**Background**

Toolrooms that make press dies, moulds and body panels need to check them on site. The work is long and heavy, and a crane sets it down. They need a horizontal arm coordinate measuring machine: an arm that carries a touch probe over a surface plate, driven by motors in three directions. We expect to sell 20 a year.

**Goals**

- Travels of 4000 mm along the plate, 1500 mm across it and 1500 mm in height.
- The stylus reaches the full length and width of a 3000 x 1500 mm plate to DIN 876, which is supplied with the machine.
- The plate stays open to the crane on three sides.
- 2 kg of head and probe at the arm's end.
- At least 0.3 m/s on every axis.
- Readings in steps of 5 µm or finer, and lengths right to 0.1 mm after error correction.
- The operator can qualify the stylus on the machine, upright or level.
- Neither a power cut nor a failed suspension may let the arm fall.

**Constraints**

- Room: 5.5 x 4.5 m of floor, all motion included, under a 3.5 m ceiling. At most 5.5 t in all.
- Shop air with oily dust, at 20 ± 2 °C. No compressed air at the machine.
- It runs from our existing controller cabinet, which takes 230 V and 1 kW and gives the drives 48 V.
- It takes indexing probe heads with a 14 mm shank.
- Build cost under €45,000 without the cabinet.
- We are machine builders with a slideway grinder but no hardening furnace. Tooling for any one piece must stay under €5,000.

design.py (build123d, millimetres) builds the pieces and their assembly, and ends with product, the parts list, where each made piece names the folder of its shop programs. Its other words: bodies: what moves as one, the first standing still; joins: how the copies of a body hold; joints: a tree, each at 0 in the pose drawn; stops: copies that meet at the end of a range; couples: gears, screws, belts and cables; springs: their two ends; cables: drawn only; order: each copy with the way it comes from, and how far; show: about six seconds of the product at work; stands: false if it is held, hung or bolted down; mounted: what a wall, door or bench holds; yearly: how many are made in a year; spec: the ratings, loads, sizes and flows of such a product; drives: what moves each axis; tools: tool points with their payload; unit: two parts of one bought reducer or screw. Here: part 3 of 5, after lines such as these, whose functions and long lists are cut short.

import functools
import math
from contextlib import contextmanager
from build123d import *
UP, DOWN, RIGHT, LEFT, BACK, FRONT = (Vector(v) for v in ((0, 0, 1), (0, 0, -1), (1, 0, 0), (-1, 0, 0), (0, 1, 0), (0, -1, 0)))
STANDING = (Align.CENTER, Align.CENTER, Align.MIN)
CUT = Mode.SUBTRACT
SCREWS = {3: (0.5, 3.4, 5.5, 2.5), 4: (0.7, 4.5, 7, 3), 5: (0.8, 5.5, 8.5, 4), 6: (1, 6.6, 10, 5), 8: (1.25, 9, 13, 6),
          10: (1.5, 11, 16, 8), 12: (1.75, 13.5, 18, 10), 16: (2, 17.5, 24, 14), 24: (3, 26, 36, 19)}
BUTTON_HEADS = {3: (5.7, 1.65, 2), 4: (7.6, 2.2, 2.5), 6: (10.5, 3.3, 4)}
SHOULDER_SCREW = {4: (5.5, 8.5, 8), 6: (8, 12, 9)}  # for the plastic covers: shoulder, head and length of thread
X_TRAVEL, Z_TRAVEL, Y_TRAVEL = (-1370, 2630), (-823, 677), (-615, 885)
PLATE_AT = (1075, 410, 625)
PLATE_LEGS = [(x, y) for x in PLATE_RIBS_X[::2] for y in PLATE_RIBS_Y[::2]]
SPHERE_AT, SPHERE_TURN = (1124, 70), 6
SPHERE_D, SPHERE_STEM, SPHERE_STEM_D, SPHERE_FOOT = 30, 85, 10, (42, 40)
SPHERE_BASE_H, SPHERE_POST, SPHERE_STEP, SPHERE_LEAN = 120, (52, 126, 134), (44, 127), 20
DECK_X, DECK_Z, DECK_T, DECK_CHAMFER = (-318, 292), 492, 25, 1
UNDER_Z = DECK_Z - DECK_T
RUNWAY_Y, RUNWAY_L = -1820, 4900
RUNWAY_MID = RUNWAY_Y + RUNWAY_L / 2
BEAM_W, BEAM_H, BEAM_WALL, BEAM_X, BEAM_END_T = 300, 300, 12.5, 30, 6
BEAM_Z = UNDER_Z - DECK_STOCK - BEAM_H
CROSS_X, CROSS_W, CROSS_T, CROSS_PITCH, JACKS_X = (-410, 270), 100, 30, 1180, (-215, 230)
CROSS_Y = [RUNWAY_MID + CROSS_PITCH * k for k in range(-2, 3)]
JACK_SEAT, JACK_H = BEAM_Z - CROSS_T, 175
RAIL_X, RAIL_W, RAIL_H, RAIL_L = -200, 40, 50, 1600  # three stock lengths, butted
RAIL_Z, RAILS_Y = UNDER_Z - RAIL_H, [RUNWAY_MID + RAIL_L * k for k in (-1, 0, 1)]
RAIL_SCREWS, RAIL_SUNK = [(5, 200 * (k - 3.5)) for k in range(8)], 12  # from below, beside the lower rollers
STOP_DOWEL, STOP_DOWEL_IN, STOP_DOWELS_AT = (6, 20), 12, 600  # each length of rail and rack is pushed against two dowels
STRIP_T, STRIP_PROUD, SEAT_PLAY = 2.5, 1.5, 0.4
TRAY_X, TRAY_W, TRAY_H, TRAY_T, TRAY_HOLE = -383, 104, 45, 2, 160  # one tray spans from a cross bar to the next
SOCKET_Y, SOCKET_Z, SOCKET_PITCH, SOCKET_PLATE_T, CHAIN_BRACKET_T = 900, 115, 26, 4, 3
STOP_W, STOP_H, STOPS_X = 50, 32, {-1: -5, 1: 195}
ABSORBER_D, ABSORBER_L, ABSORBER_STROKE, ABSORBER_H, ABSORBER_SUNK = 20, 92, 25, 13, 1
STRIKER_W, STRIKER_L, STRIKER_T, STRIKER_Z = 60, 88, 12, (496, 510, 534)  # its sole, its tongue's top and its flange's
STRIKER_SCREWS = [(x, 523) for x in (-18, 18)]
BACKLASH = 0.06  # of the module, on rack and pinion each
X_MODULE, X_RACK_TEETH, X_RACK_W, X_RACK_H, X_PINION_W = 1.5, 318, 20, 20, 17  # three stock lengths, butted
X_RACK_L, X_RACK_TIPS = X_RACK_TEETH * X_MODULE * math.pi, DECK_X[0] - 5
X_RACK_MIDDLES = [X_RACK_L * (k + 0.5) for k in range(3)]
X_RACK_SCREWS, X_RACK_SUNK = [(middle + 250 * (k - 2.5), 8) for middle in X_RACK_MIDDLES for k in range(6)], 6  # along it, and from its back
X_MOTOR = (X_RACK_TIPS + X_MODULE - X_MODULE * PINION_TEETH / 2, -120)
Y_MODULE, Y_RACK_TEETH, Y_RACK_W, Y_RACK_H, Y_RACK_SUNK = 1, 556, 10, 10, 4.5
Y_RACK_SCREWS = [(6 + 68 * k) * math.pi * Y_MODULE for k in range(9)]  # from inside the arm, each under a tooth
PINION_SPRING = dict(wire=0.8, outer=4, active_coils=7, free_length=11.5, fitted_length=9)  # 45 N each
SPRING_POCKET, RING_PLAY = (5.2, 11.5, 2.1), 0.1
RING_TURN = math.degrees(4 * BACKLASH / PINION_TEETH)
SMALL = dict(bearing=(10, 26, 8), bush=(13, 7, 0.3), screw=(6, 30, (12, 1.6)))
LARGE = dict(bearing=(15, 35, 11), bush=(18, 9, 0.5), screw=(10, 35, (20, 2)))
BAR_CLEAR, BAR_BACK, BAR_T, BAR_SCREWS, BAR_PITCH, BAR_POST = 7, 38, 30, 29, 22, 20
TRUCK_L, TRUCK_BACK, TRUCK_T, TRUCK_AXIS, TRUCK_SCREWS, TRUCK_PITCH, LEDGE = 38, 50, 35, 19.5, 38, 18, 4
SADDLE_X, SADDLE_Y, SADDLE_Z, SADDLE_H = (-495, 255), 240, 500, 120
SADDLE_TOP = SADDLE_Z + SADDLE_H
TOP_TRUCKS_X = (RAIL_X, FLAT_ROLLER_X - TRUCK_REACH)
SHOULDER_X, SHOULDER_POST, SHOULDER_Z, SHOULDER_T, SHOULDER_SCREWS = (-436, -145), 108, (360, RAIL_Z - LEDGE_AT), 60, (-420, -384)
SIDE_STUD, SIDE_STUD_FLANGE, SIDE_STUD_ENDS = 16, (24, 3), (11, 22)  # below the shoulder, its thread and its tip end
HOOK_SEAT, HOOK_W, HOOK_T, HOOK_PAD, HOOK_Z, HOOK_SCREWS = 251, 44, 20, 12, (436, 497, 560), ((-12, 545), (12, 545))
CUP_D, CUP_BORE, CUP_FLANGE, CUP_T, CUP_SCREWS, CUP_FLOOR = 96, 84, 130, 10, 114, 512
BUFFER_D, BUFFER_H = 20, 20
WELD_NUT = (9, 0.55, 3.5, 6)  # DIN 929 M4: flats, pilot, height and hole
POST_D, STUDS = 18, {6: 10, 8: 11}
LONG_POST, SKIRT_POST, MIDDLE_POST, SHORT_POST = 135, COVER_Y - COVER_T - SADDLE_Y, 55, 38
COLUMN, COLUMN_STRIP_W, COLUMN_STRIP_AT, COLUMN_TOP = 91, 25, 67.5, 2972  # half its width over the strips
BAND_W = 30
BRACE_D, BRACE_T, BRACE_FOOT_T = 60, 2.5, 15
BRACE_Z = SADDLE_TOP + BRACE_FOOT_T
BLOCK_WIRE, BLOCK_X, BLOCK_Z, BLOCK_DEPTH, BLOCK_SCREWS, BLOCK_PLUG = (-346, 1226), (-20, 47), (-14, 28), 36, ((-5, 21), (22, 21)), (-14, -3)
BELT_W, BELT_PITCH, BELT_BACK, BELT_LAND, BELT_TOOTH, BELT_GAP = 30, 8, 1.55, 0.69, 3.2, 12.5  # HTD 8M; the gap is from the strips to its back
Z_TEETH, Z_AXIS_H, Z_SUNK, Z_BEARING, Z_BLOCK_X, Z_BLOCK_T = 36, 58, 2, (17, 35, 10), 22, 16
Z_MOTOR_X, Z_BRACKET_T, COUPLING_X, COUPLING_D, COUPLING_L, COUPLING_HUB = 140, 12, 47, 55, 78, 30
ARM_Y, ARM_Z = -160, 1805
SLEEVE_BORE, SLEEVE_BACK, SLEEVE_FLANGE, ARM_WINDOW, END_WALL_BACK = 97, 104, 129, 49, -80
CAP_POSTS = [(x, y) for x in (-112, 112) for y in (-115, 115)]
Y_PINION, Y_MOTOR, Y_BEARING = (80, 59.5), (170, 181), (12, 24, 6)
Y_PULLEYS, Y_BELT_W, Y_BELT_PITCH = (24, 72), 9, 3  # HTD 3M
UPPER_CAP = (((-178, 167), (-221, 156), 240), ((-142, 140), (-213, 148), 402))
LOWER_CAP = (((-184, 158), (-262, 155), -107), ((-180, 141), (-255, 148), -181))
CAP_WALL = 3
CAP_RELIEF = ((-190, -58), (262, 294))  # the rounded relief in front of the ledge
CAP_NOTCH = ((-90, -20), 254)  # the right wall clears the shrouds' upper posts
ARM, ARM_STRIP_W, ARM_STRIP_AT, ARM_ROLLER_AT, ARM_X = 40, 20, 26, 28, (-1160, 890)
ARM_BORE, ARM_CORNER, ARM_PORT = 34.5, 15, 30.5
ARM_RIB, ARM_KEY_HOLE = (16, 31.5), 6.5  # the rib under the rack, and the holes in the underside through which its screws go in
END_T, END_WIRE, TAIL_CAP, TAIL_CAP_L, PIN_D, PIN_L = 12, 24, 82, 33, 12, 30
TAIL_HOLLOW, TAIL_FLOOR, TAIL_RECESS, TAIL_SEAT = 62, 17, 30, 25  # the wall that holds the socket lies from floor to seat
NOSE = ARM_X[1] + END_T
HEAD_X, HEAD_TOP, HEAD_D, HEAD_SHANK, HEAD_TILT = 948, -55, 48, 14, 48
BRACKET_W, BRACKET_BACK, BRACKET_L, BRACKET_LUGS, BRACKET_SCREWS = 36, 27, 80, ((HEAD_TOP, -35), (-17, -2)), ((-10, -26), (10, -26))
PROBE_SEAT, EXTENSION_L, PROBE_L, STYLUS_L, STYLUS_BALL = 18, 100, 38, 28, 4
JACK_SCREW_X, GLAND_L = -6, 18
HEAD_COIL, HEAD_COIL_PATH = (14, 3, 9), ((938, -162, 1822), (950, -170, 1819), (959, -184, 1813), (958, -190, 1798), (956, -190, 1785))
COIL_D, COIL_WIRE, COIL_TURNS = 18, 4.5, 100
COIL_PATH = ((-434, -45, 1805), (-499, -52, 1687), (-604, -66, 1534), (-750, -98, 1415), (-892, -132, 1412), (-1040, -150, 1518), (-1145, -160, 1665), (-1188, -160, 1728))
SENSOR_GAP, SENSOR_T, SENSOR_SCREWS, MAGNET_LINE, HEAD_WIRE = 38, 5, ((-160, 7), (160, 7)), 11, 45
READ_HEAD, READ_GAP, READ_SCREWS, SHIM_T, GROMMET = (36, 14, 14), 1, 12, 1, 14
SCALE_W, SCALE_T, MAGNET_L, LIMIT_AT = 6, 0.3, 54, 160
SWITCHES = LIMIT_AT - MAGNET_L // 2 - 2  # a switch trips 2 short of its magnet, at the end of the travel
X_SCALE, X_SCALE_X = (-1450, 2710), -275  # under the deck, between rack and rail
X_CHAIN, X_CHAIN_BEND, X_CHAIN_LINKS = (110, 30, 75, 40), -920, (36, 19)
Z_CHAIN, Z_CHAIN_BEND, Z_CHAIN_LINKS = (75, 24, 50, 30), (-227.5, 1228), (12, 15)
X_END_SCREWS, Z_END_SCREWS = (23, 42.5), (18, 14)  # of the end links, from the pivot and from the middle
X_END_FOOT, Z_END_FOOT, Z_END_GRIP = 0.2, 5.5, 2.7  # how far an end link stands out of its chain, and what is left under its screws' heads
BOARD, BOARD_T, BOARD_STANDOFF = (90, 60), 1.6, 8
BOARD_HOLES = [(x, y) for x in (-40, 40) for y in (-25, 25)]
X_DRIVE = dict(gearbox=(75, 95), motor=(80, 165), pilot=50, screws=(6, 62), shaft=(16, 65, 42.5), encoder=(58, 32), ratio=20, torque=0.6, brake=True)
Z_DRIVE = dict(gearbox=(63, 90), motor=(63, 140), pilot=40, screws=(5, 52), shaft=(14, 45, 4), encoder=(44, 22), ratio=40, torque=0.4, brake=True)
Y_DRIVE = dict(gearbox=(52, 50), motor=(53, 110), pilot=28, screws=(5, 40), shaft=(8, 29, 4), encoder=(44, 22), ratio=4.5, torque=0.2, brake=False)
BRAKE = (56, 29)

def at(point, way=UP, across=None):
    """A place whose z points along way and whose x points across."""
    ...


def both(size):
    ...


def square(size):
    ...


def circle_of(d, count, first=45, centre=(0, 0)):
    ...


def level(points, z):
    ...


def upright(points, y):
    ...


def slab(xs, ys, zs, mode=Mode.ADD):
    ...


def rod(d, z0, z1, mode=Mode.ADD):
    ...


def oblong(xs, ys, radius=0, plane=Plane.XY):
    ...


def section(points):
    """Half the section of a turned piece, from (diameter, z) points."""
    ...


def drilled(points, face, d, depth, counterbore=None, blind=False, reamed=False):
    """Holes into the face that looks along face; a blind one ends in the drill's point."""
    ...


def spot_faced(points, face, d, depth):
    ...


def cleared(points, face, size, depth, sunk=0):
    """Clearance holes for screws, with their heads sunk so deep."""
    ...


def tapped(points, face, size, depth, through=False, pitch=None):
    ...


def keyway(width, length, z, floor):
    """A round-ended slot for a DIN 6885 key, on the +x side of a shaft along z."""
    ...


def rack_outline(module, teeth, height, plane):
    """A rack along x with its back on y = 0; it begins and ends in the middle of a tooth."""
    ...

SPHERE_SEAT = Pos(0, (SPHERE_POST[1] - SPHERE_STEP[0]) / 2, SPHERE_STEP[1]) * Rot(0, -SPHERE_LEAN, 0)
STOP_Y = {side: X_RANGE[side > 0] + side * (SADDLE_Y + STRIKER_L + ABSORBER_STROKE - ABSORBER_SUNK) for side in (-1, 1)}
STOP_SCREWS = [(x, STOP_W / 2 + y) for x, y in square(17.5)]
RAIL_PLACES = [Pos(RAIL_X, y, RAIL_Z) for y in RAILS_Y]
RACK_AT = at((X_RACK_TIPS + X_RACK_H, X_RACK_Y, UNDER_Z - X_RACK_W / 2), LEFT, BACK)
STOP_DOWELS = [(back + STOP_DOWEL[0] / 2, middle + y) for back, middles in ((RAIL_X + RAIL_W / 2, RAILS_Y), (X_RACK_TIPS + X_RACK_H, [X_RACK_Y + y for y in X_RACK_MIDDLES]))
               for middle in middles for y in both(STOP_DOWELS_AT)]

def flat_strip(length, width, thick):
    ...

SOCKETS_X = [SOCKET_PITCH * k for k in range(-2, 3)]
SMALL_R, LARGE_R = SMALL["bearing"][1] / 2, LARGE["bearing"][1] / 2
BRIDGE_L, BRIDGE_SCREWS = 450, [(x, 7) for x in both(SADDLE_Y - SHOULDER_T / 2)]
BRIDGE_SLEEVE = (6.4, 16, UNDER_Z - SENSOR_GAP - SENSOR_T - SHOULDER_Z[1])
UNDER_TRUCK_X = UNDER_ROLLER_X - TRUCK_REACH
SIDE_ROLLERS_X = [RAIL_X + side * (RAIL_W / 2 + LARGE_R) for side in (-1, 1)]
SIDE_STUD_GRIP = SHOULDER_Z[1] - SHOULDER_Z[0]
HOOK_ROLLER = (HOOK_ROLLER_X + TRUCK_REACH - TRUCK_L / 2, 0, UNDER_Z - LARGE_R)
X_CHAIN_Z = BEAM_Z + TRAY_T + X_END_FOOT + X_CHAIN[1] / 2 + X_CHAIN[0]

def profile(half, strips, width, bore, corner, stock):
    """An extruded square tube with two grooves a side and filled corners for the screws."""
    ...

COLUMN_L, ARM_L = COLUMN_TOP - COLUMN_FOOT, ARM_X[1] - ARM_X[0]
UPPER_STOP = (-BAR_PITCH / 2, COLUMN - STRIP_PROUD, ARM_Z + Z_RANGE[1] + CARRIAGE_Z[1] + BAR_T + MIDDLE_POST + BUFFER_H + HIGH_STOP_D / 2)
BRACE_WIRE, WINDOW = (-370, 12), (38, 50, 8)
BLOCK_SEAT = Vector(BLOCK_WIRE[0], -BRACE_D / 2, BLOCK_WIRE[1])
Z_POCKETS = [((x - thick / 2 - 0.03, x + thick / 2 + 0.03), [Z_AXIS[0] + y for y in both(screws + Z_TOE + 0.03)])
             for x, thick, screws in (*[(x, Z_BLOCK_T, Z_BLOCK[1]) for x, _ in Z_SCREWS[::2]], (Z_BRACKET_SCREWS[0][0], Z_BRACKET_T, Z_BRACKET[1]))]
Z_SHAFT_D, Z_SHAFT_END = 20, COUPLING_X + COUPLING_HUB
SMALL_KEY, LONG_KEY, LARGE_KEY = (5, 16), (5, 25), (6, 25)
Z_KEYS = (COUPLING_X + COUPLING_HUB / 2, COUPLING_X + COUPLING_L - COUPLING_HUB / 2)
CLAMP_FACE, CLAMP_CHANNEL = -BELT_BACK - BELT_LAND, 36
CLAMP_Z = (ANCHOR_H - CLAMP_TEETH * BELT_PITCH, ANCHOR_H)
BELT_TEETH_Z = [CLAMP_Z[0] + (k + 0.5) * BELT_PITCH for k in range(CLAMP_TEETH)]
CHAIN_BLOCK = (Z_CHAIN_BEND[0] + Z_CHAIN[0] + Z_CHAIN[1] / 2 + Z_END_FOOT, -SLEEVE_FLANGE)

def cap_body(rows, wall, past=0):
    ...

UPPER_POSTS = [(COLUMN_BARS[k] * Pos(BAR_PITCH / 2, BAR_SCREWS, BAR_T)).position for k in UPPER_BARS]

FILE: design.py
def cap_relief():
    (front, back), (low, high) = CAP_RELIEF
    with BuildSketch(Plane.YZ.offset(UPPER_CAP[0][0][0])) as relief:
        with Locations(((front + back) / 2, (low + high) / 2)):
            SlotOverall(back - front, high - low)
    return relief.sketch


def cap_notch():
    ys, top = CAP_NOTCH
    return oblong(ys, (UPPER_CAP[0][2] - 20, top), 8.5, Plane.YZ.offset(UPPER_CAP[0][0][1]))


def cap(rows, way, screws):
    end = rows[1][2]
    with BuildPart() as shell:
        add(cap_body(rows, 0))
        add(cap_body(rows, CAP_WALL, 1), mode=CUT)
        with BuildSketch(Plane.XY.offset(end)) as opening:
            Rectangle(2 * SLEEVE_BORE, 2 * SLEEVE_BORE)
            add(oblong(both(BELT_W / 2 + 8), (-SLEEVE_BORE - 18, 0)) if way > 0 else oblong((CHAIN_BLOCK[0] - Z_CHAIN[1] - 13, 0), both(Z_CHAIN[2] / 2 + 5)))
            fillet(opening.vertices(), 8.5)
        extrude(amount=CAP_WALL, dir=DOWN * way, mode=CUT)
        drilled(level(screws, end), UP * way, SHOULDER_SCREW[6][0] + 0.5, CAP_WALL)
        if way > 0:
            drilled([(UPPER_STOP[0], COLUMN + BAR_SCREWS, end)], UP, BUFFER_D + 2, CAP_WALL)
            extrude(cap_relief(), 20, dir=RIGHT, mode=CUT)
            extrude(cap_notch(), 15, dir=LEFT, mode=CUT)
    return shell.part


def make_upper_cap():
    return cap(UPPER_CAP, 1, [(p.X, p.Y) for p in UPPER_POSTS])


def make_lower_cap():
    return cap(LOWER_CAP, -1, CAP_POSTS)


def make_junction_board():
    with BuildPart() as board:
        extrude(oblong(both(BOARD[0] / 2), both(BOARD[1] / 2), 2), BOARD_T)
        drilled(level(BOARD_HOLES, BOARD_T), UP, 3.2, BOARD_T)
    return board.part


# ---------------------------------------------------------------- arm

def arm_profile(stock=0):
    with BuildSketch() as shape:
        add(profile(ARM, ARM_STRIP_AT, ARM_STRIP_W, ARM_BORE, ARM_CORNER, stock))
        add(oblong(both(ARM_RIB[0] / 2), (ARM_RIB[1], ARM_BORE)))
        with Locations((0, ARM - STRIP_PROUD)):
            Rectangle(Y_RACK_W + SEAT_PLAY, 2 * (Y_RACK_SUNK - STRIP_PROUD - stock), mode=CUT)
        with Locations((STRIP_PROUD - ARM, 0)):  # the band shares one seat with the front strips
            Rectangle(2 * (STRIP_T - STRIP_PROUD - stock), 2 * ARM_STRIP_AT, mode=CUT)
    return shape.sketch


Y_RACK_X = Y_PINION[0] - (328.5 * math.pi - BACKLASH) * Y_MODULE


def make_arm():
    seat, face, row = ARM - Y_RACK_SUNK, ARM - STRIP_PROUD, [Y_RACK_X + x - ARM_X[0] for x in Y_RACK_SCREWS]
    with BuildPart() as arm:
        extrude(arm_profile(), ARM_L, dir=UP)
        tapped(level(square(ARM_PORT), 0), DOWN, 5, 16)
        tapped(level(square(ARM_PORT), ARM_L), UP, 5, 16)
        drilled([(0, seat, z) for z in row], BACK, 3.8, seat - ARM_RIB[1])  # for M3: wide, for the pitch error of so long a row
        drilled([(0, -face, z) for z in row], FRONT, ARM_KEY_HOLE, face - ARM_BORE)
    return arm.part


def make_arm_strip():
    return flat_strip(ARM_L, ARM_STRIP_W, STRIP_T)


def make_arm_band():
    return flat_strip(ARM_L, BAND_W, STRIP_T)


def make_y_rack():
    with BuildPart() as rack:
        extrude(rack_outline(Y_MODULE, Y_RACK_TEETH, Y_RACK_H, Plane.XZ.offset(Y_RACK_W / 2)), Y_RACK_W, dir=BACK, clean=False)
        tapped([(x, 0, 0) for x in Y_RACK_SCREWS], DOWN, 3, 4.8)
    return rack.part

def make_end_plate():
    with BuildPart() as plate:
        extrude(oblong(both(ARM), both(ARM), 2), END_T)
        cleared(level(square(ARM_PORT), END_T), UP, 5, END_T, sunk=5.5)
        tapped(level(BRACKET_SCREWS, END_T), UP, 6, END_T, through=True)
        tapped([(0, END_WIRE, END_T)], UP, 12, END_T, through=True, pitch=1.5)  # M12 x 1.5, for a cable gland
        tapped([(ARM, 0, END_T / 2)], RIGHT, 6, 12)
    return plate.part


def make_tail_cap():
    with BuildPart() as cap:
        extrude(oblong(both(TAIL_CAP / 2), both(TAIL_CAP / 2), 4), TAIL_CAP_L)
        chamfer(cap.edges().group_by(Axis.Z)[-1], 2)
        rod(TAIL_HOLLOW, 0, TAIL_FLOOR, CUT)
        spot_faced([(0, 0, TAIL_CAP_L)], UP, TAIL_RECESS, TAIL_CAP_L - TAIL_SEAT)
        cleared(level(square(ARM_PORT), TAIL_CAP_L), UP, 5, TAIL_CAP_L, sunk=8)
        tapped([(0, 0, TAIL_SEAT)], UP, 12, TAIL_SEAT - TAIL_FLOOR, through=True, pitch=1)  # M12 x 1, for a panel socket
    return cap.part


def make_head_bracket():
    """Its back lies on the arm's end, x = 0."""
    (low, high), shank = BRACKET_LUGS, HEAD_X - NOSE
    with BuildPart() as bracket:
        slab((0, BRACKET_BACK), both(BRACKET_W / 2), (HEAD_TOP, 10))
        slab((-20, 0), both(BRACKET_W / 2), (HEAD_TOP, -ARM - 0.5))
        for lug in BRACKET_LUGS:
            slab((0, BRACKET_L), both(BRACKET_W / 2), lug)
        fillet(bracket.edges().filter_by(Axis.Y).filter_by_position(Axis.X, BRACKET_BACK - 0.1, BRACKET_BACK + 0.1).sort_by(Axis.Z)[:3], 5.5)
        drilled([(shank, 0, high[1])], UP, HEAD_SHANK, high[1] - low[0], reamed=True)  # for the head's shank
        tapped([(BRACKET_L, 0, sum(lug) / 2) for lug in BRACKET_LUGS], RIGHT, 8, BRACKET_L - shank, through=True)
        cleared([(BRACKET_BACK, y, z) for y, z in BRACKET_SCREWS], RIGHT, 6, BRACKET_BACK)
        tapped([(JACK_SCREW_X, 0, HEAD_TOP)], DOWN, 5, -ARM - 0.5 - HEAD_TOP, through=True)
    return bracket.part


# ---------------------------------------------------------------- bought parts

def socket(key, top, depth):
    with BuildSketch(Plane.XY.offset(top)) as hexagon:
        RegularPolygon(key / 2, 6, major_radius=False)
    extrude(hexagon.sketch, -depth, mode=CUT)


def make_cap_screw(d, length, washer=None):
    _, _, head, key = SCREWS[d]
    under, seat = ([(washer[0], 0), washer, (head, washer[1])], washer[1]) if washer else ([(head, 0)], 0)
    with BuildPart() as screw:
        revolve(section([(0, seat - length), (d - 1, seat - length), (d, seat + 0.5 - length), (d, 0), *under, (head, seat + 0.9 * d), (head - 0.2 * d, seat + d), (0, seat + d)]), Axis.Z)
        socket(key, seat + d, 0.55 * d)
    return screw.part


def make_button_screw(d, length):
    head, height, key = BUTTON_HEADS[d]
    with BuildPart() as screw:
        revolve(section([(0, -length), (d - 1, -length), (d, 0.5 - length), (d, 0), (head, 0), (head, 0.15 * height), (0.85 * head, 0.55 * height), (0.5 * head, height), (0, height)]), Axis.Z)
        socket(key, height, 0.6 * height)
    return screw.part


def make_shoulder_screw(d, length):
    """Its shoulder stands on z = 0."""
    (shoulder, head, threaded), (_, height, key) = SHOULDER_SCREW[d], BUTTON_HEADS[d]
    with BuildPart() as screw:
        revolve(section([(0, -threaded), (d - 1, -threaded), (d, 0.5 - threaded), (d, 0), (shoulder, 0), (shoulder, length), (head, length), (head, length + 0.4 * height),
                         (0.7 * head, length + height), (0, length + height)]), Axis.Z)
        socket(key, length + height, 0.7 * height)
    return screw.part


def make_set_screw(d, length):
    with BuildPart() as screw:
        revolve(section([(0, -length), (d - 1.2, -length), (d, 0.6 - length), (d, 0), (0, 0)]), Axis.Z)
        socket(d / 2, 0, 0.4 * length)
    return screw.part


def hexagon(flats, z0, z1):
    with BuildSketch(Plane.XY.offset(z0)) as shape:
        RegularPolygon(flats / 2, 6, major_radius=False)
    extrude(shape.sketch, z1 - z0)


def make_nut(d, flats, height):
    with BuildPart() as nut:
        hexagon(flats, 0, height)
        rod(d, 0, height, CUT)
    return nut.part


def make_weld_nut():
    flats, pilot, height, hole = WELD_NUT
    with BuildPart() as nut:
        hexagon(flats, 0, height - pilot)
        rod(hole - 0.05, -pilot, 0)
        rod(4, -pilot, height, CUT)
    return nut.part


def make_ring(bore, outside, width):
    with BuildPart() as ring:
        rod(outside, 0, width)
        rod(bore, 0, width, CUT)
    return ring.part


def make_inner_ring(bore, outside, width):
    return make_ring(bore, bore + 0.32 * (outside - bore), width)


def make_outer_ring(bore, outside, width):
    return make_ring(bore + 0.32 * (outside - bore) + 0.1, outside, width)


def make_roller(bore, outside, width):
    """A sealed ball bearing in one piece, with its seals set back."""
    inner, outer = bore + 0.32 * (outside - bore), outside - 0.25 * (outside - bore)
    side = [(bore, 0), (inner, 0), (inner, 0.4), (outer, 0.4), (outer, 0), (outside - 0.6, 0), (outside, 0.3)]
    with BuildPart() as roller:
        revolve(section(side + [(d, width - z) for d, z in side[::-1]]), Axis.Z)
    return roller.part


def make_pin(d, z0, z1):
    with BuildPart() as pin:
        rod(d, z0, z1)
        chamfer(pin.edges().filter_by(GeomType.CIRCLE), 0.1 * d)
    return pin.part


def make_key(width, length):
    with BuildPart() as key:
        with BuildSketch():
            SlotOverall(length, width)
        extrude(amount=width)
    return key.part


def make_master_rail():
    with BuildPart() as rail:
        Box(RAIL_W, RAIL_L, RAIL_H, align=STANDING)
        chamfer(rail.edges().filter_by(Axis.Y), 0.5)
        cleared(level(RAIL_SCREWS, 0), DOWN, 8, RAIL_H, sunk=RAIL_SUNK)
    return rail.part


def make_x_rack():
    """Three stock lengths, butted with a gauge rack; the set is one piece with a line at each joint"""
    lengths, line = len(X_RACK_MIDDLES), 0.3
    with BuildPart() as rack:
        extrude(rack_outline(X_MODULE, lengths * X_RACK_TEETH, X_RACK_H, Plane.XZ.offset(X_RACK_W / 2)), X_RACK_W, dir=BACK, clean=False)
        cleared(upright(X_RACK_SCREWS, X_RACK_W / 2), BACK, 5, X_RACK_W, sunk=X_RACK_SUNK)
        with Locations([(k * X_RACK_L, y, 0) for k in range(1, lengths) for y in both(X_RACK_W / 2)]):
            Box(line, 2 * line, X_RACK_H, align=STANDING, mode=CUT)
    return rack.part


def make_jack():
    with BuildPart() as jack:
        revolve(section([(0, 0), (140, 0), (140, 12), (60, 34), (24, 34), (24, JACK_H - 2), (20, JACK_H), (0, JACK_H)]), Axis.Z)
        hexagon(30, 34, 54)
        drilled([(52, 0, 34)], UP, 14, 34, (26, 22))
    return jack.part


def make_buffer():
    with BuildPart() as buffer:
        rod(BUFFER_D, 0, BUFFER_H)
        fillet(buffer.edges().sort_by(Axis.Z)[-1], 2)
        rod(6, -STUDS[6], 0)
    return buffer.part


def make_shock_absorber():
    """Its nose is z = 0, and its rod stands out."""
    with BuildPart() as absorber:
        rod(ABSORBER_D, 8 - ABSORBER_L, 0)
        hexagon(17, -ABSORBER_L, 8 - ABSORBER_L)
        rod(6, 0, ABSORBER_STROKE)
    return absorber.part


def make_cable_gland():
    with BuildPart() as gland:
        revolve(section([(0, -8), (12, -8), (12, 0), (14, 0), (14, GLAND_L - 5), (9, GLAND_L), (0, GLAND_L)]), Axis.Z)
        for ends in ((0, 3), (5, 11)):
            hexagon(15, *ends)
        rod(HEAD_COIL[1], -8, GLAND_L, CUT)
    return gland.part


def make_window_grommet():
    """Lines the brace's window: a barb, a waist and a flange."""
    width, height, radius = WINDOW
    ring = lambda out, z: oblong(both(width / 2 + out), both(height / 2 + out), radius + out, Plane.XY.offset(z))
    with BuildPart() as grommet:
        loft([ring(-0.5, -2), ring(0.5, 0)], ruled=True)
        extrude(ring(0, 0), BRACE_T)
        extrude(ring(3, BRACE_T), 1.5)
        extrude(ring(-2, -2), BRACE_T + 4, mode=CUT)
    return grommet.part


def make_grommet(top):
    """A flange above the wall, and a barb below it."""
    d = GROMMET
    with BuildPart() as grommet:
        revolve(section([(6.5, -2), (d - 1, -2), (d + 1, 0), (d, 0), (d, top), (d + 4, top), (d + 3, top + 1.5), (6.5, top + 1.5)]), Axis.Z)
    return grommet.part


def make_standoff():
    with BuildPart() as standoff:
        hexagon(5.5, 0, BOARD_STANDOFF)
        rod(3, -6, 0)
        rod(3, 1.5, BOARD_STANDOFF, CUT)
    return standoff.part


def make_panel_socket(d, length):
    with BuildPart() as body:
        hexagon(d + 3, 0, 3)
        rod(d, -8, 0)
        rod(d, 3, length)
        drilled(level(circle_of(d / 2, 4), length), UP, 1.2, 5)
    return body.part


SOCKET_L, PLUG_L, PLUG_NUT, SLIM_PLUG_L = 10, 30, 6, 15


def make_straight_plug():
    with BuildPart() as plug:
        revolve(section([(0, 0), (12, 0), (12, -PLUG_NUT), (15, -PLUG_NUT), (15, 6), (13, 6), (13, 22), (7, PLUG_L), (0, PLUG_L)]), Axis.Z)
    return plug.part


def make_slim_plug():
    with BuildPart() as plug:
        revolve(section([(0, 0), (8, 0), (8, -PLUG_NUT), (11, -PLUG_NUT), (11, 2), (9.5, 2), (9.5, 6), (10.5, 6), (10.5, 11), (6.5, SLIM_PLUG_L), (0, SLIM_PLUG_L)]), Axis.Z)
    return plug.part


def make_angled_plug():
    with BuildPart() as plug:
        revolve(section([(0, 0), (12, 0), (12, -PLUG_NUT), (15, -PLUG_NUT), (15, 4), (0, 4)]), Axis.Z)
        extrude(oblong(both(8), (-PLUG_L, 12), 6, Plane.XY.offset(2)), 10)
    return plug.part


COIL_ENDS = (BLOCK_SEAT + UP * BRACE_Z + (BLOCK_X[0] - SOCKET_L - SLIM_PLUG_L, *BLOCK_PLUG), Vector(ARM_X[0] - END_T - TAIL_SEAT - SOCKET_L - 7, ARM_Y, ARM_Z - PLUG_L))


def coiled(hang, d, wire, turns, lead_in, lead_out, across, opening=0):
    """A lead wound round a curve, whose coils may open toward the ends."""
    steps, coils = 6 * turns, []
    for k in range(steps + 1):
        u = k / steps + opening * math.sin(2 * math.pi * k / steps)
        along = hang.tangent_at(u)
        coils.append(hang.position_at(u) + along.cross(across).normalized().rotate(Axis((0, 0, 0), along), 60 * k) * (d - wire) / 2)
    path = Spline(*lead_in, *coils, *lead_out)
    with BuildPart() as lead:
        with BuildSketch(Plane(lead_in[0], z_dir=lead_in[1] - lead_in[0])):
            RegularPolygon(wire / 2, 6)
        sweep(path=Wire([path.trim(k / turns, (k + 1) / turns) for k in range(turns)]))
    return lead.part


def make_coiled_lead():
    first, last = COIL_ENDS
    lead_in = [first + Vector(step) for step in ((0, 0, 0), (-2, 0, 0), (-4, 0, 0), (-11, 0, -3), (-19, -1, -13), (-28, -3, -36))]
    lead_out = [last + Vector(step) for step in ((14, 0, -36), (6, 0, -24), (1, 0, -12), (0, 0, -4), (0, 0, -2), (0, 0, 0))]
    return coiled(Spline(*COIL_PATH), COIL_D, COIL_WIRE, COIL_TURNS, lead_in, lead_out, BACK, 0.05)


def make_head_lead():
    """From the gland, over the bracket, and into the head's side."""
    out = FRONT.rotate(Axis.Z, -30)
    lead_in = [Vector(NOSE + x, ARM_Y, ARM_Z + END_WIRE) for x in range(-8, GLAND_L + 9, 4)]
    lead_out = [Vector(HEAD_X, ARM_Y, ARM_Z + HEAD_TOP + z) + out * (HEAD_D / 2 + r) for r, z in ((13, 20), (13, 10), (13, 0), (11, -6), (6, -9.5), (3, -10), (0, -10))]
    return coiled(Spline(*HEAD_COIL_PATH), *HEAD_COIL, lead_in, lead_out, RIGHT + BACK)


def make_chain(radius, height, width, pitch, runs):
    """A cable chain round its bend, with its runs along +x at y = -radius and +radius."""
    bend = round(math.pi * radius / pitch)
    joints = [Vector(k * pitch, -radius) for k in range(runs[0], 0, -1)]
    joints += [Vector(0, -radius).rotate(Axis.Z, -180 * k / bend) for k in range(bend + 1)]
    joints += [Vector(k * pitch, radius) for k in range(1, runs[1] + 1)]
    links = [Pos((a + b) / 2) * Rot(0, 0, math.degrees(math.atan2(b.Y - a.Y, b.X - a.X))) for a, b in zip(joints, joints[1:])]
    edge = [(-0.4 * pitch, 0.36 * height), (-0.3 * pitch, height / 2), (0.3 * pitch, height / 2), (0.4 * pitch, 0.36 * height)]
    inner, outer = ([(link * Pos(x, side * y)).position for link in links for x, y in edge] for side in (-1, 1))
    cheek, inside = Face(Wire.make_polygon(inner + outer[::-1])), 0.8 * width
    bar = Solid.make_box(0.45 * pitch, 3, inside).moved(Pos(-0.225 * pitch, -1.5, -inside / 2))
    with BuildPart() as chain:
        for side in (-1, 1):
            extrude(Pos(0, 0, side * inside / 2) * cheek, (width - inside) / 2, dir=UP * side, clean=False)
        add([link * Pos(0, y) * bar for link in links for y in both(height / 2 - 2)], clean=False)
    return chain.part


def end_link(chain, cheek, foot, bar):
    """Its cheeks pivot on the chain's last link, at x = 0, and stand out by foot at -y; the bar between them ends in the cables' comb."""
    _, height, width, pitch = chain
    inside = width / 2 + 0.05
    for side in (-1, 1):
        slab((-0.4 * pitch, pitch), (-height / 2 - foot, max(height / 2, *bar)), (side * inside, side * (inside + cheek)))
    slab((0, pitch + 10), bar, both(inside))
    for k in range(-2, 3):
        slab((pitch + 2, pitch + 10), bar, [k * width / 6 + z for z in both(1.5)], CUT)


X_END_HOLES = [(X_END_SCREWS[0], -X_CHAIN[1] / 2 - X_END_FOOT, z) for z in both(X_END_SCREWS[1])]


def make_x_end_link():
    with BuildPart() as end:
        end_link(X_CHAIN, 10, X_END_FOOT, (X_CHAIN[1] / 2 + 0.5, X_CHAIN[1] / 2 + 4.5))
        tapped(X_END_HOLES, FRONT, 5, 12)
    return end.part


def make_z_end_link():
    sole, top = -Z_CHAIN[1] / 2 - Z_END_FOOT, -Z_CHAIN[1] / 2 - 0.5
    with BuildPart() as end:
        end_link(Z_CHAIN, 2, Z_END_FOOT, (sole, top))
        cleared([(Z_END_SCREWS[0], top, z) for z in both(Z_END_SCREWS[1])], BACK, 4, top - sole, sunk=top - sole - Z_END_GRIP)
    return end.part


def make_belt_end():
    """The clamped end of the Z belt; the run between the two ends is drawn by its cords."""
    with BuildPart() as belt:
        slab(both(BELT_W / 2), (CLAMP_FACE, 0), (CLAMP_Z[0], CLAMP_Z[1] + BELT_PITCH))
        with BuildSketch(Plane.YZ):
            with Locations(*[(CLAMP_FACE, z) for z in BELT_TEETH_Z]):
                Trapezoid(5.2, BELT_TOOTH, 70, align=(Align.CENTER, Align.MIN), rotation=90)
        extrude(amount=BELT_W / 2, both=True)
    return belt.part


def pulley(teeth, pitch, width, bore, z):
    """A flanged HTD pulley with its teeth centred on z."""
    outside = teeth * pitch / math.pi - 2 * (BELT_LAND if pitch == BELT_PITCH else 0.38)
    with BuildSketch(Plane.XY.offset(z)) as wheel:
        Circle(outside / 2)
        with PolarLocations(outside / 2 - 0.1 * pitch, teeth):
            Circle(0.33 * pitch, mode=CUT)
    extrude(wheel.sketch, width / 2 + 1, both=True)
    for side in (-1, 1):
        rod(outside + pitch + 1, z + side * (width / 2 + 1), z + side * (width / 2 + 2.5))
    rod(bore, z - 2 * width, z + 2 * width, CUT)


def make_z_pulley():
    with BuildPart() as wheel:
        rod(Z_SHAFT_D + 2.5, *both(Z_BLOCK_X - 0.15))
        pulley(Z_TEETH, BELT_PITCH, BELT_W, Z_SHAFT_D, 0)
        slab((0, Z_SHAFT_D / 2 + 2.8), both(LARGE_KEY[0] / 2), both(Z_BLOCK_X), CUT)
    return wheel.part


Y_BELT_Z, Y_HUB_SCREW = 16, 5


def make_y_pulley(teeth, bore, hub):
    with BuildPart() as wheel:
        rod(bore + 3, 0 if bore == Y_BEARING[0] else 1, 1.5)
        rod(hub, 1, Y_BELT_Z - Y_BELT_W / 2 - 2.5)
        pulley(teeth, Y_BELT_PITCH, Y_BELT_W, bore, Y_BELT_Z)
        tapped([(hub / 2, 0, Y_HUB_SCREW)], RIGHT, 4, hub / 2, through=True)
    return wheel.part


def make_y_belt():
    """From the large pulley along +x."""
    centres, (small, large) = (Vector(Y_MOTOR) - Vector(Y_PINION)).length, (teeth * Y_BELT_PITCH / (2 * math.pi) for teeth in Y_PULLEYS)
    sine = (large - small) / centres

    def loop(out):
        with BuildSketch() as shape:
            with BuildLine():
                a, b = ([(x + (r + out) * sine, side * (r + out) * math.sqrt(1 - sine ** 2)) for side in (-1, 1)] for x, r in ((0, large), (centres, small)))
                ThreePointArc(a[0], (-large - out, 0), a[1])
                ThreePointArc(b[0], (centres + small + out, 0), b[1])
                Line(a[0], b[0])
                Line(a[1], b[1])
            make_face()
        return shape.sketch

    with BuildPart() as belt:
        extrude(loop(0.8), Y_BELT_W / 2, both=True)
        extrude(loop(-0.36), Y_BELT_W / 2, both=True, mode=CUT)
    return belt.part


def make_coupling():
    bore, d, hub, end = Z_DRIVE["shaft"][0], COUPLING_D, COUPLING_HUB, COUPLING_L
    with BuildPart() as coupling:
        revolve(section([(bore, 0), (d, 0), (d, hub), (d - 2, hub), (d - 2, end - hub), (d, end - hub), (d, end), (bore, end)]), Axis.Z)
        slab((0, bore / 2 + 2.3), both(LONG_KEY[0] / 2), (0, end), CUT)
        tapped([(d / 2, 0, x - COUPLING_X) for x in Z_KEYS], RIGHT, 5, (d - bore) / 2, through=True)
    return coupling.part


def drive_length(drive):
    return drive["gearbox"][1] + drive["motor"][1]


def make_gearbox(drive):
    """Its face is z = 0, and the shaft points to +z."""
    (d, length), (size, circle), shaft = drive["gearbox"], drive["screws"], drive["shaft"][0]
    with BuildPart() as gearbox:
        revolve(section([(shaft + 4.1, 3), (drive["pilot"] - 1, 3), (drive["pilot"], 2.5), (drive["pilot"], 0), (d, 0), (d, -length), (d - 12, -length), (d - 12, -20), (shaft + 4.1, -20)]), Axis.Z)
        tapped(level(circle_of(circle, 4), 0), UP, size, 2 * size + 1)
    return gearbox.part


def make_output_shaft(drive):
    """With its planet carrier; the planets are not drawn."""
    (d, length), (shaft, reach, collar) = drive["gearbox"], drive["shaft"]
    with BuildPart() as output:
        revolve(section([(0, reach), (shaft - 1, reach), (shaft, reach - 0.5), (shaft, collar), (shaft + 4, collar), (shaft + 4, -20.05), (d - 14, -20.05),
                         (d - 14, 0.05 - length), (9, 0.05 - length), (9, 14 - length), (0, 14 - length)]), Axis.Z)
        if drive is Y_DRIVE:
            slab((shaft / 2 - 1, shaft), both(shaft), (collar + 4, reach), CUT)
        elif drive is Z_DRIVE:
            keyway(*LONG_KEY, Z_MOTOR_X - Z_KEYS[1], shaft / 2 - 3)
        else:
            keyway(*SMALL_KEY, X_KEY, shaft / 2 - 3)
            tapped([(0, 0, reach)], UP, 6, 16)
    return output.part


X_KEY = X_DRIVE["shaft"][2] + 11


def motor_socket(drive):
    """On the terminal box, beside the motor and along it."""
    out, rear = drive["motor"][0] / 2 + 9.5, -drive_length(drive)
    return at((out, 0, rear + 8), DOWN) if drive is Y_DRIVE else at((out, 0, rear + 30), UP)


def encoder_socket(drive):
    d, length = drive["encoder"]
    return at((d / 2, 0, -length / 2), RIGHT) if drive is Z_DRIVE else at((0, 0, -length), DOWN)


def make_motor(drive):
    d, front, rear = drive["motor"][0], -drive["gearbox"][1], -drive_length(drive)
    with BuildPart() as motor:
        revolve(section([(8.1, front), (d, front), (d, rear + 2), (d - 4, rear), (8.1, rear), (8.1, rear + 10), (0.62 * d, rear + 10), (0.62 * d, front - 10), (8.1, front - 10)]), Axis.Z)
        slab((d / 2 - 3, d / 2 + 18), both(9), (rear + 8, rear + 30))  # terminal box
        with Locations(motor_socket(drive)):
            rod(12, 0, SOCKET_L)
    return motor.part


def make_armature(drive):
    d, front, rear = drive["motor"][0], -drive["gearbox"][1], -drive_length(drive)
    with BuildPart() as armature:
        rod(8, rear - 12 - BRAKE[1] * drive["brake"], front + 13)
        rod(12, rear + 10.05, front - 10.05)
        rod(0.62 * d - 1.2, rear + 34, front - 18)
        rod(0.35 * d, rear + 14, rear + 34)  # commutator
    return armature.part


def make_encoder(drive):
    d, length = drive["encoder"]
    with BuildPart() as encoder:
        revolve(section([(8.4, 0), (d, 0), (d, 2 - length), (d - 4, -length), (0, -length), (0, -13), (8.4, -13)]), Axis.Z)
        with Locations(encoder_socket(drive)):
            rod(12, -2, SOCKET_L)
    return encoder.part


def make_brake():
    return make_ring(8.4, *BRAKE)


def make_read_head():
    with BuildPart() as head:
        Box(*READ_HEAD, align=STANDING)
        tapped([(x, 0, READ_HEAD[2]) for x in both(READ_SCREWS)], UP, 3, 8)
    return head.part


SWITCH_GAP, SWITCH_L = 6, 50


def make_limit_switch():
    return make_pin(8, 0, SWITCH_L)


def make_reference_sphere():
    (foot, high), stem = SPHERE_FOOT, SPHERE_STEM_D
    with BuildPart() as sphere:
        revolve(section([(0, -12), (8, -12), (8, 0), (foot, 0), (foot, high - 3), (foot - 6, high), (stem + 4, high + 2), (stem, high + 10), (stem, SPHERE_STEM), (0, SPHERE_STEM)]), Axis.Z)
        with Locations((0, 0, SPHERE_STEM)):
            Sphere(SPHERE_D / 2)
    return sphere.part


def make_head_mount():
    """The head's fixed part, with its shank and lock lever; z = 0 lies under the bracket."""
    with BuildPart() as mount:
        revolve(section([(0, 58), (HEAD_SHANK - 1, 58), (HEAD_SHANK - 0.02, 57.5), (HEAD_SHANK - 0.02, 0), (HEAD_D - 4, 0), (HEAD_D, -2), (HEAD_D, -20), (12, -20), (12, -24), (20, -24), (20, -28), (0, -28)]), Axis.Z)
        with Locations(at((0, 0, -10), LEFT)):
            rod(9, 20, 30)
            rod(16, 30, 38)
    return mount.part


def make_head_swivel():
    with BuildPart() as swivel:
        revolve(section([(12.06, -20), (HEAD_D, -20), (HEAD_D, -54), (HEAD_D - 12, -64), (0, -64), (0, -28.1), (20.2, -28.1), (20.2, -23.97), (12.06, -23.97)]), Axis.Z)
        slab((-7, HEAD_D), both(10), (-70, 7 - HEAD_TILT), CUT)
        with Locations(at((0, 0, -HEAD_TILT), BACK)):
            rod(24.4, -10, 10, CUT)
            rod(8.06, -18, 18, CUT)
            for side in (-1, 1):
                rod(12.6, side * 18, side * HEAD_D, CUT)
        with Locations((0, 0, -23)):  # a tick at each 15 degrees
            with PolarLocations(HEAD_D / 2, 24):
                Box(0.6, 0.8, 4, mode=CUT)
    return swivel.part


def make_head_knuckle():
    with BuildPart() as knuckle:
        with Locations(at((0, 0, 0), BACK)):
            rod(24, -9.97, 9.97)
            rod(8, -18.05, 18.05)
            for side in (-1, 1):  # the pivot's heads
                rod(12, side * 18.05, side * 22)
                rod(4, side * 20, side * 22, CUT)
        slab(both(7), both(7), (-PROBE_SEAT, 0))
        tapped([(0, 0, -PROBE_SEAT)], DOWN, 8, 7)
    return knuckle.part


def make_extension():
    with BuildPart() as bar:
        rod(14, -EXTENSION_L, 0)
        rod(8, 0, 5)
        tapped([(0, 0, -EXTENSION_L)], DOWN, 8, 7)
    return bar.part


def make_probe():
    with BuildPart() as probe:
        revolve(section([(0, 5), (8, 5), (8, 0), (13.2, 0), (13.2, 2 - PROBE_L), (10, -PROBE_L), (2, -PROBE_L), (2, 4 - PROBE_L), (0, 4 - PROBE_L)]), Axis.Z)
    return probe.part


def make_stylus():
    with BuildPart() as stylus:
        revolve(section([(0, 3), (2, 3), (2, 0), (3, 0), (3, -5), (2, -8), (2, -STYLUS_L), (0, -STYLUS_L)]), Axis.Z)
        with Locations((0, 0, -STYLUS_L)):
            Sphere(STYLUS_BALL / 2)
    return stylus.part


def make_scale(ends):
    return flat_strip(ends[1] - ends[0], SCALE_W, SCALE_T)


# ---------------------------------------------------------------- putting it together

PLACES, BODIES, JOINS, THREADS, ORDER = {}, {"runway": []}, [], {}, []
BENCHES, LINKS = [ORDER], ["runway"]
HERE = Location()


def numbers(vector):
    return [round(v, 4) + 0.0 for v in vector]


def axis_of(place):
    return Plane(place).z_dir


def put(copies, *moves):
    """A step of the order, with the moves that lead from its place outward."""
    way = {"from": numbers(moves[0].normalized()), "travel": round(moves[0].length, 1)} if len(moves) == 1 else {"path": [numbers(move) for move in moves]}
    BENCHES[-1].append({"put": copies, **way})


def put_limp(copies, how):
    BENCHES[-1].append({"put": copies, "in_place": how})


def lay(name, places, body=None):
    """Places copies of a piece, and gives their names."""
    known, places = PLACES.setdefault(name, []), places if isinstance(places, list) else [places]
    copies = [f"{name}-{len(known) + k + 1}" for k in range(len(places))]
    known += places
    BODIES.setdefault(body or LINKS[-1], []).extend(copies)
    return copies


def place_of(copy):
    name, number = copy.rsplit("-", 1)
    return PLACES[name][int(number) - 1]


def fit(name, places, travel=60, way=None, body=None, **joins):
    """Places copies and puts them in from way, or each along its own z; glue="Arm-1" joins them."""
    copies, steps = lay(name, places, body), {}
    for copy in copies:
        steps.setdefault(tuple(numbers(way or axis_of(place_of(copy)))), []).append(copy)
        JOINS.extend([copy, other, kind] for kind, others in joins.items() for other in ([others] if isinstance(others, str) else others))
    for along, batch in steps.items():
        put(batch, Vector(along) * travel)
    return copies


def screws(size, length, points, way=UP, frame=HERE, kind="Screw"):
    return fit(f"{kind} M{size}x{length}", [frame * at(point, way) for point in points], length + 10)


def thread(d, z0, z1, male=True, pitch=None, place=HERE):
    return {"male": male, "d": d, "pitch": pitch or SCREWS[d][0], "from": numbers((place * Pos(0, 0, z0)).position), "to": numbers((place * Pos(0, 0, z1)).position)}


def posts(name, places, hosts):
    """Screws posts into their hosts, and gives the places at their ends."""
    hosts, size = hosts if isinstance(hosts, list) else [hosts] * len(places), 8 if name in ("Low stop", "High stop") else 6
    for place, host in zip(places, hosts):
        hole, known = thread(size, 0, -STUDS[size] - 1.5, False, place=place_of(host).inverse() * place), THREADS.setdefault(host.rsplit("-", 1)[0], [])
        known += [hole] * (hole not in known)
    THREADS[name] = [thread(size, -2, -STUDS[size])]
    fit(name, places, 30)
    return [place * Pos(0, 0, POST_LENGTHS[name]) for place in places]


POST_LENGTHS = {"Long post": LONG_POST, "Skirt post": SKIRT_POST, "Middle post": MIDDLE_POST, "Short post": SHORT_POST, "Stop pin": PIN_L,
                "Low stop": LONG_POST, "High stop": SHORT_POST}


@contextmanager
def link(body):
    LINKS.append(body)
    yield
    LINKS.pop()


@contextmanager
def group(name, *moves):
    """What is fitted inside is built aside, and then put in as one."""
    BENCHES.append([])
    yield
    steps = BENCHES.pop()
    BENCHES[-1].append({"group": name, "steps": steps})
    put(["@" + name], *moves)


def rollers(size, seats, tyres=False):
    """A bush, a bearing and a screw on each seat: its place, with x along the travel, and whether it is eccentric."""
    kind = SMALL if size == "Small" else LARGE
    (_, flange, throw), (d, length, _) = kind["bush"], kind["screw"]
    for name, eccentric in (("bush", False), ("eccentric", True)):
        fit(f"{size} {name}", [place * Pos(throw * eccentric, 0, 0) for place, off in seats if off == eccentric], 25)
    places = [place * Pos(throw * off, 0, flange) for place, off in seats]
    if tyres:
        for place in places:
            put(lay("Wheel hub", place) + lay("Wheel tyre", place), axis_of(place) * 25)
    else:
        fit(f"{size} roller", places, 25)
    fit(f"Washer screw M{d}x{length}", [place * Pos(0, 0, flange + kind["bearing"][2]) for place, _ in seats], length + 5)


def roller_bars(name, places, half, spacing):
    """Two stations of four bars; a fixed bar faces an adjustable one."""
    bars = fit(name, places)
    fit("Screw M6x35", [bar * Pos(x, BAR_SCREWS, BAR_T - 6.5) for bar in places for x in both(spacing)], 45)
    rollers("Small", [(bar * at((side * half, SMALL_R, BAR_T / 2), RIGHT * side, UP), k % 4 > 1) for k, bar in enumerate(places) for side in (-1, 1)])
    return bars


def scale_clamps(sensors, ends, guide):
    fit("Scale clamp", [sensors * Pos(end + side * SCALE_CLAMP[0] / 2, 0, 0) for side, end in zip((-1, 1), ends)], glue=guide)


def scale(axis, sensors, ends, travel, mark, guide):
    """A tape with its magnets; the places are measured from the read head along its x."""
    along = lambda u, line=0: sensors * Pos(u, line, 0)
    fit(f"{axis} scale", along(sum(ends) / 2), glue=guide)
    if axis != "X":
        scale_clamps(sensors, ends, guide)
    fit("Limit magnet", [along(end + side * LIMIT_AT, MAGNET_LINE) for side, end in zip((-1, 1), sorted(travel))], glue=guide)
    fit("Reference magnet", along(mark, MAGNET_LINE), glue=guide)


def sensor_unit(axis, name, sensors, *moves):
    top = SENSOR_GAP + SENSOR_T
    with group(f"{axis} sensors", *moves):
        fit(name, sensors)
        fit("Grommet", sensors * Pos(HEAD_WIRE, 0, SENSOR_GAP), 15)
        fit("Head shim", sensors * Pos(0, 0, SENSOR_GAP - SHIM_T), way=-axis_of(sensors))
        fit("Head spacer", sensors * Pos(0, 0, READ_GAP + READ_HEAD[2]), way=-axis_of(sensors))
        fit("Read head", sensors * Pos(0, 0, READ_GAP), way=-axis_of(sensors))
        screws(3, 35, [(x, 0, top) for x in both(READ_SCREWS)], frame=sensors)
        fit("Limit switch", [sensors * Pos(x, MAGNET_LINE, SWITCH_GAP) for x in both(SWITCHES)])
        fit("Thin nut M8x1", [sensors * Pos(x, MAGNET_LINE, top) for x in both(SWITCHES)])


def junction_board(place):
    fit("Standoff", [place * Pos(p) for p in BOARD_HOLES], 20)
    fit("Junction board", place * Pos(0, 0, BOARD_STANDOFF), 40)
    screws(3, 6, level(BOARD_HOLES, BOARD_STANDOFF + BOARD_T), frame=place)


def gear_motor(axis, drive, face, output, travel, turn=0):
    """Comes as one unit, shaft first; turn sets its terminal box."""
    rear = face * Pos(0, 0, -drive_length(drive))
    parts = lay(f"{axis} gearbox", face) + lay(f"{axis} motor", face * Rot(0, 0, turn)) + lay(f"{axis} output shaft", face, output) + lay(f"{axis} armature", face, f"{axis} rotor")
    if drive["brake"]:
        rear *= Pos(0, 0, -BRAKE[1])
        parts += lay(f"{axis} brake", rear)
    put(parts + lay(f"{axis} encoder", rear), -axis_of(face) * travel)


def plugs(axis, drive):
    """Plugs a drive in, and gives the places where the motor's and the encoder's cables leave."""
    places = [place_of(f"{axis} {part}-1") * seat * Pos(0, 0, SOCKET_L) for part, seat in (("motor", motor_socket(drive)), ("encoder", encoder_socket(drive)))]
    for name, place in zip(("Motor plug", "Encoder plug"), places):
        fit(name, place, 15)
    return [place * Pos(0, 0, PLUG_L) for place in places]


def split_pinion(name, scissor, face, way):
    """The springs and the ring, which lie against a pinion's face on the side of way; gives the place of the screw that keeps them."""
    start, turns = -PINION_SPRING["fitted_length"] / 2, [45 + 360 * k / scissor["springs"] for k in range(scissor["springs"])]
    outward = axis_of(face) * way.Z
    fit("Pinion spring", [face * Rot(0, 0, turn) * at((scissor["radius"], start, 0), BACK) for turn in turns], 12, outward)
    fit(name, face * Rot(0, 0, RING_TURN) * Pos(0, 0, min(0, way.Z * scissor["ring"])), 12, outward)
    return face * at(way * (scissor["ring"] + RING_PLAY), way)


def chain_ends(place, chain, links, turn=0):
    """Where the fixed and the moving end link stand; turn puts the moving one's foot outside the bend."""
    radius, _, _, pitch = chain
    return place * Pos(links[0] * pitch, -radius, 0), place * Pos(links[1] * pitch, radius, 0) * Rot(turn, 0, 0)


def fit_z_end(place):
    fit("Z end link", place, 70, Plane(place).y_dir)
    screws(4, 8, [(Z_END_SCREWS[0], Z_END_GRIP - Z_CHAIN[1] / 2 - Z_END_FOOT, z) for z in both(Z_END_SCREWS[1])], BACK, place, "Thread lock button screw")


def key(name, shaft, d, z, depth):
    fit(name, shaft * at((d / 2 - depth, 0, z), RIGHT, UP), 15)


def bearings(name, places, turning, way=None):
    for place in places:
        put(lay(f"{name} outer ring", place) + lay(f"{name} inner ring", place, turning), (way or -axis_of(place)) * 40)


SCALE_CLAMP, LIMIT_MAGNET, REFERENCE_MAGNET = (21, 10, 2), (MAGNET_L, 6, 4), (18, 6, 4)
X_CHAIN_AT, Z_CHAIN_AT = at((TRAY_X, X_CHAIN_BEND, X_CHAIN_Z), RIGHT, BACK), at((Z_CHAIN_BEND[0], 0, Z_CHAIN_BEND[1]), BACK, UP)
X_ENDS, Z_ENDS = chain_ends(X_CHAIN_AT, X_CHAIN, X_CHAIN_LINKS), chain_ends(Z_CHAIN_AT, Z_CHAIN, Z_CHAIN_LINKS, 180)

# Runway
with group("runway", UP * 100):
    fit("Beam", Pos(BEAM_X, RUNWAY_MID, BEAM_Z + BEAM_H / 2))
    fit("Beam end", [at((BEAM_X, RUNWAY_MID + side * (RUNWAY_L / 2 - 20), BEAM_Z + BEAM_H / 2), BACK * side, RIGHT) for side in (-1, 1)], weld="Beam-1")
    fit("Deck", Pos(0, RUNWAY_MID, DECK_Z), weld="Beam-1")
    cross_bars = fit("Cross bar", [Pos(0, y, JACK_SEAT) for y in CROSS_Y], way=DOWN, weld="Beam-1")
    for k, y in enumerate(CROSS_Y[:-1]):
        fit("Chain tray", at((TRAY_X, y, BEAM_Z), UP, BACK), weld=cross_bars[k:k + 2])
    fit("Socket plate", Pos(TRAY_X, SOCKET_Y, BEAM_Z), way=DOWN, weld="Chain tray-3")
    runway_jacks = [(x, y) for x in JACKS_X for y in CROSS_Y]
    with group("runway jacks", DOWN * 60):
        runway_feet = fit("Jack", [Pos(p) for p in runway_jacks])
        fit("Thin nut M24", [Pos(*p, JACK_SEAT - 12) for p in runway_jacks], 70)
for name, row in (("Power socket", SOCKETS_X[:3]), ("Signal socket", SOCKETS_X[3:])):
    fit(name, [at((TRAY_X + x, SOCKET_Y + SOCKET_PLATE_T, SOCKET_Z), BACK, RIGHT) for x in row], 30)
fit("Socket nut", [at((TRAY_X + x, SOCKET_Y, SOCKET_Z), FRONT, UP) for x in SOCKETS_X], 20)
fit("Small dowel", [at(p, DOWN) for p in level(STOP_DOWELS, UNDER_Z + STOP_DOWEL_IN)], 30, press="Deck-1")
for rail_place in RAIL_PLACES:
    fit("Master rail", rail_place, 100, DOWN)
    put(lay("Screw M8x50", [rail_place * at(p, DOWN) for p in level(RAIL_SCREWS, RAIL_SUNK)]), DOWN * 70, LEFT * 300)
fit("X rack", RACK_AT)
screws(5, 25, upright(X_RACK_SCREWS, X_RACK_W / 2 - X_RACK_SUNK), BACK, RACK_AT)
X_SENSORS = at((X_SCALE_X, 0, UNDER_Z), DOWN, FRONT)
x_scale_ends = [-y for y in X_SCALE[::-1]]
scale("X", X_SENSORS, x_scale_ends, [-y for y in X_TRAVEL], 1100, "Deck-1")

# Surface plate
with group("surface plate", UP * 700):
    fit("Surface plate", Pos(PLATE_AT))
    plate_jacks = [(PLATE_AT[0] + x, PLATE_AT[1] + y) for x, y in PLATE_LEGS]
    with group("plate jacks", DOWN * 60):
        plate_feet = fit("Jack", [Pos(p) for p in plate_jacks])
        fit("Thin nut M24", [Pos(*p, JACK_SEAT - 12) for p in plate_jacks], 70)
STAND = Pos(*SPHERE_AT, PLATE_AT[2]) * Rot(0, 0, SPHERE_TURN)
fit("Stud M10x160", STAND * Pos(0, 0, SPHERE_BASE_H + 19))
fit("Sphere base", STAND, 160)
fit("Sphere post", STAND * Pos(0, 0, SPHERE_BASE_H))
fit("Reference sphere", STAND * Pos(0, 0, SPHERE_BASE_H) * SPHERE_SEAT, 30)

# Saddle
X_FACE = at((*X_MOTOR, CUP_FLOOR), DOWN, RIGHT)
X_PINION_AT = X_FACE * Pos(0, 0, X_DRIVE["shaft"][2])
with link("saddle"), group("saddle", FRONT * 2200):
    fit("Saddle", Pos(0, 0, SADDLE_Z))
    shoulders_y = both(SADDLE_Y - SHOULDER_T / 2)
    for end, y in zip(("front", "rear"), shoulders_y):
        with group(f"{end} shoulder", DOWN * 80):
            fit("Shoulder", Pos(0, y, SADDLE_Z))
            studs = [at((x, y, SHOULDER_Z[1]), UP, BACK) for x in SIDE_ROLLERS_X]
            fit("Eccentric stud", studs, 75)
            fit("Thin nut M16x1.5", [stud * at((0, 0, -SIDE_STUD_GRIP), DOWN) for stud in studs], 30)
            rollers("Large", [(stud * Pos(LARGE["bush"][2], 0, SIDE_STUD_FLANGE[1]), False) for stud in studs])
    screws(16, 140, [(x, y, SADDLE_TOP) for x in SHOULDER_SCREWS for y in shoulders_y])
    trucks = {(x, side): at((x, side * SADDLE_Y, DECK_Z), BACK * side, LEFT * side) for x in TOP_TRUCKS_X for side in (-1, 1)}
    trucks.update({(UNDER_TRUCK_X, side): at((UNDER_TRUCK_X, side * SADDLE_Y, RAIL_Z), BACK * side, RIGHT * side) for side in (-1, 1)})
    for row in (RAIL_X, UNDER_TRUCK_X, TOP_TRUCKS_X[1]):
        pair = [trucks[row, side] for side in (-1, 1)]
        fit("Truck", pair)
        fit("Screw M8x40", [truck * Pos(x, TRUCK_SCREWS, TRUCK_T - 9) for truck in pair for x in both(TRUCK_PITCH / 2)], 50)
        height = RAIL_Z - LARGE_R if row == UNDER_TRUCK_X else DECK_Z + LARGE_R
        rollers("Large", [(at((row + end * TRUCK_L / 2, y, height), RIGHT * end, BACK), True) for y in both(SADDLE_Y + TRUCK_AXIS) for end in ((-1, 1) if row == RAIL_X else (1,))])
    fit("Hook", HERE, way=RIGHT)
    screws(8, 25, [(HOOK_SEAT + HOOK_PAD, y, z) for y, z in HOOK_SCREWS], RIGHT)
    rollers("Large", [(at(HOOK_ROLLER, LEFT, BACK), True)])
    fit("Spacer sleeve", [X_SENSORS * at(p, DOWN) for p in level(BRIDGE_SCREWS, SENSOR_GAP + SENSOR_T + BRIDGE_SLEEVE[2])], 20)
    sensor_unit("X", "Sensor bridge", X_SENSORS, UP * 20, FRONT * 600)
    for side, point in zip((1, -1), level(BRIDGE_SCREWS, SENSOR_GAP)):
        put(lay("Screw M6x30", X_SENSORS * at(point, DOWN)), UP * 35, BACK * side * 300)
    for side in (-1, 1):
        striker_place = at((STOPS_X[side], side * SADDLE_Y, 0), UP, RIGHT * side)
        fit("Striker", striker_place, way=BACK * side)
        screws(8, 25, upright(STRIKER_SCREWS, STRIKER_T), BACK, striker_place)
scale_clamps(X_SENSORS, x_scale_ends, "Deck-1")
for side in (-1, 1):
    stop_place = at((STOPS_X[side], STOP_Y[side], DECK_Z), UP, RIGHT * side)
    fit("End stop", stop_place)
    screws(6, 35, level(STOP_SCREWS, STOP_H - 6.5), frame=stop_place)
    fit("Shock absorber", stop_place * at((0, ABSORBER_SUNK, ABSORBER_H), FRONT), 100, BACK * side)
    screws(6, 12, [(0, STOP_W / 2, ABSORBER_H + ABSORBER_D / 2 + 12)], frame=stop_place)
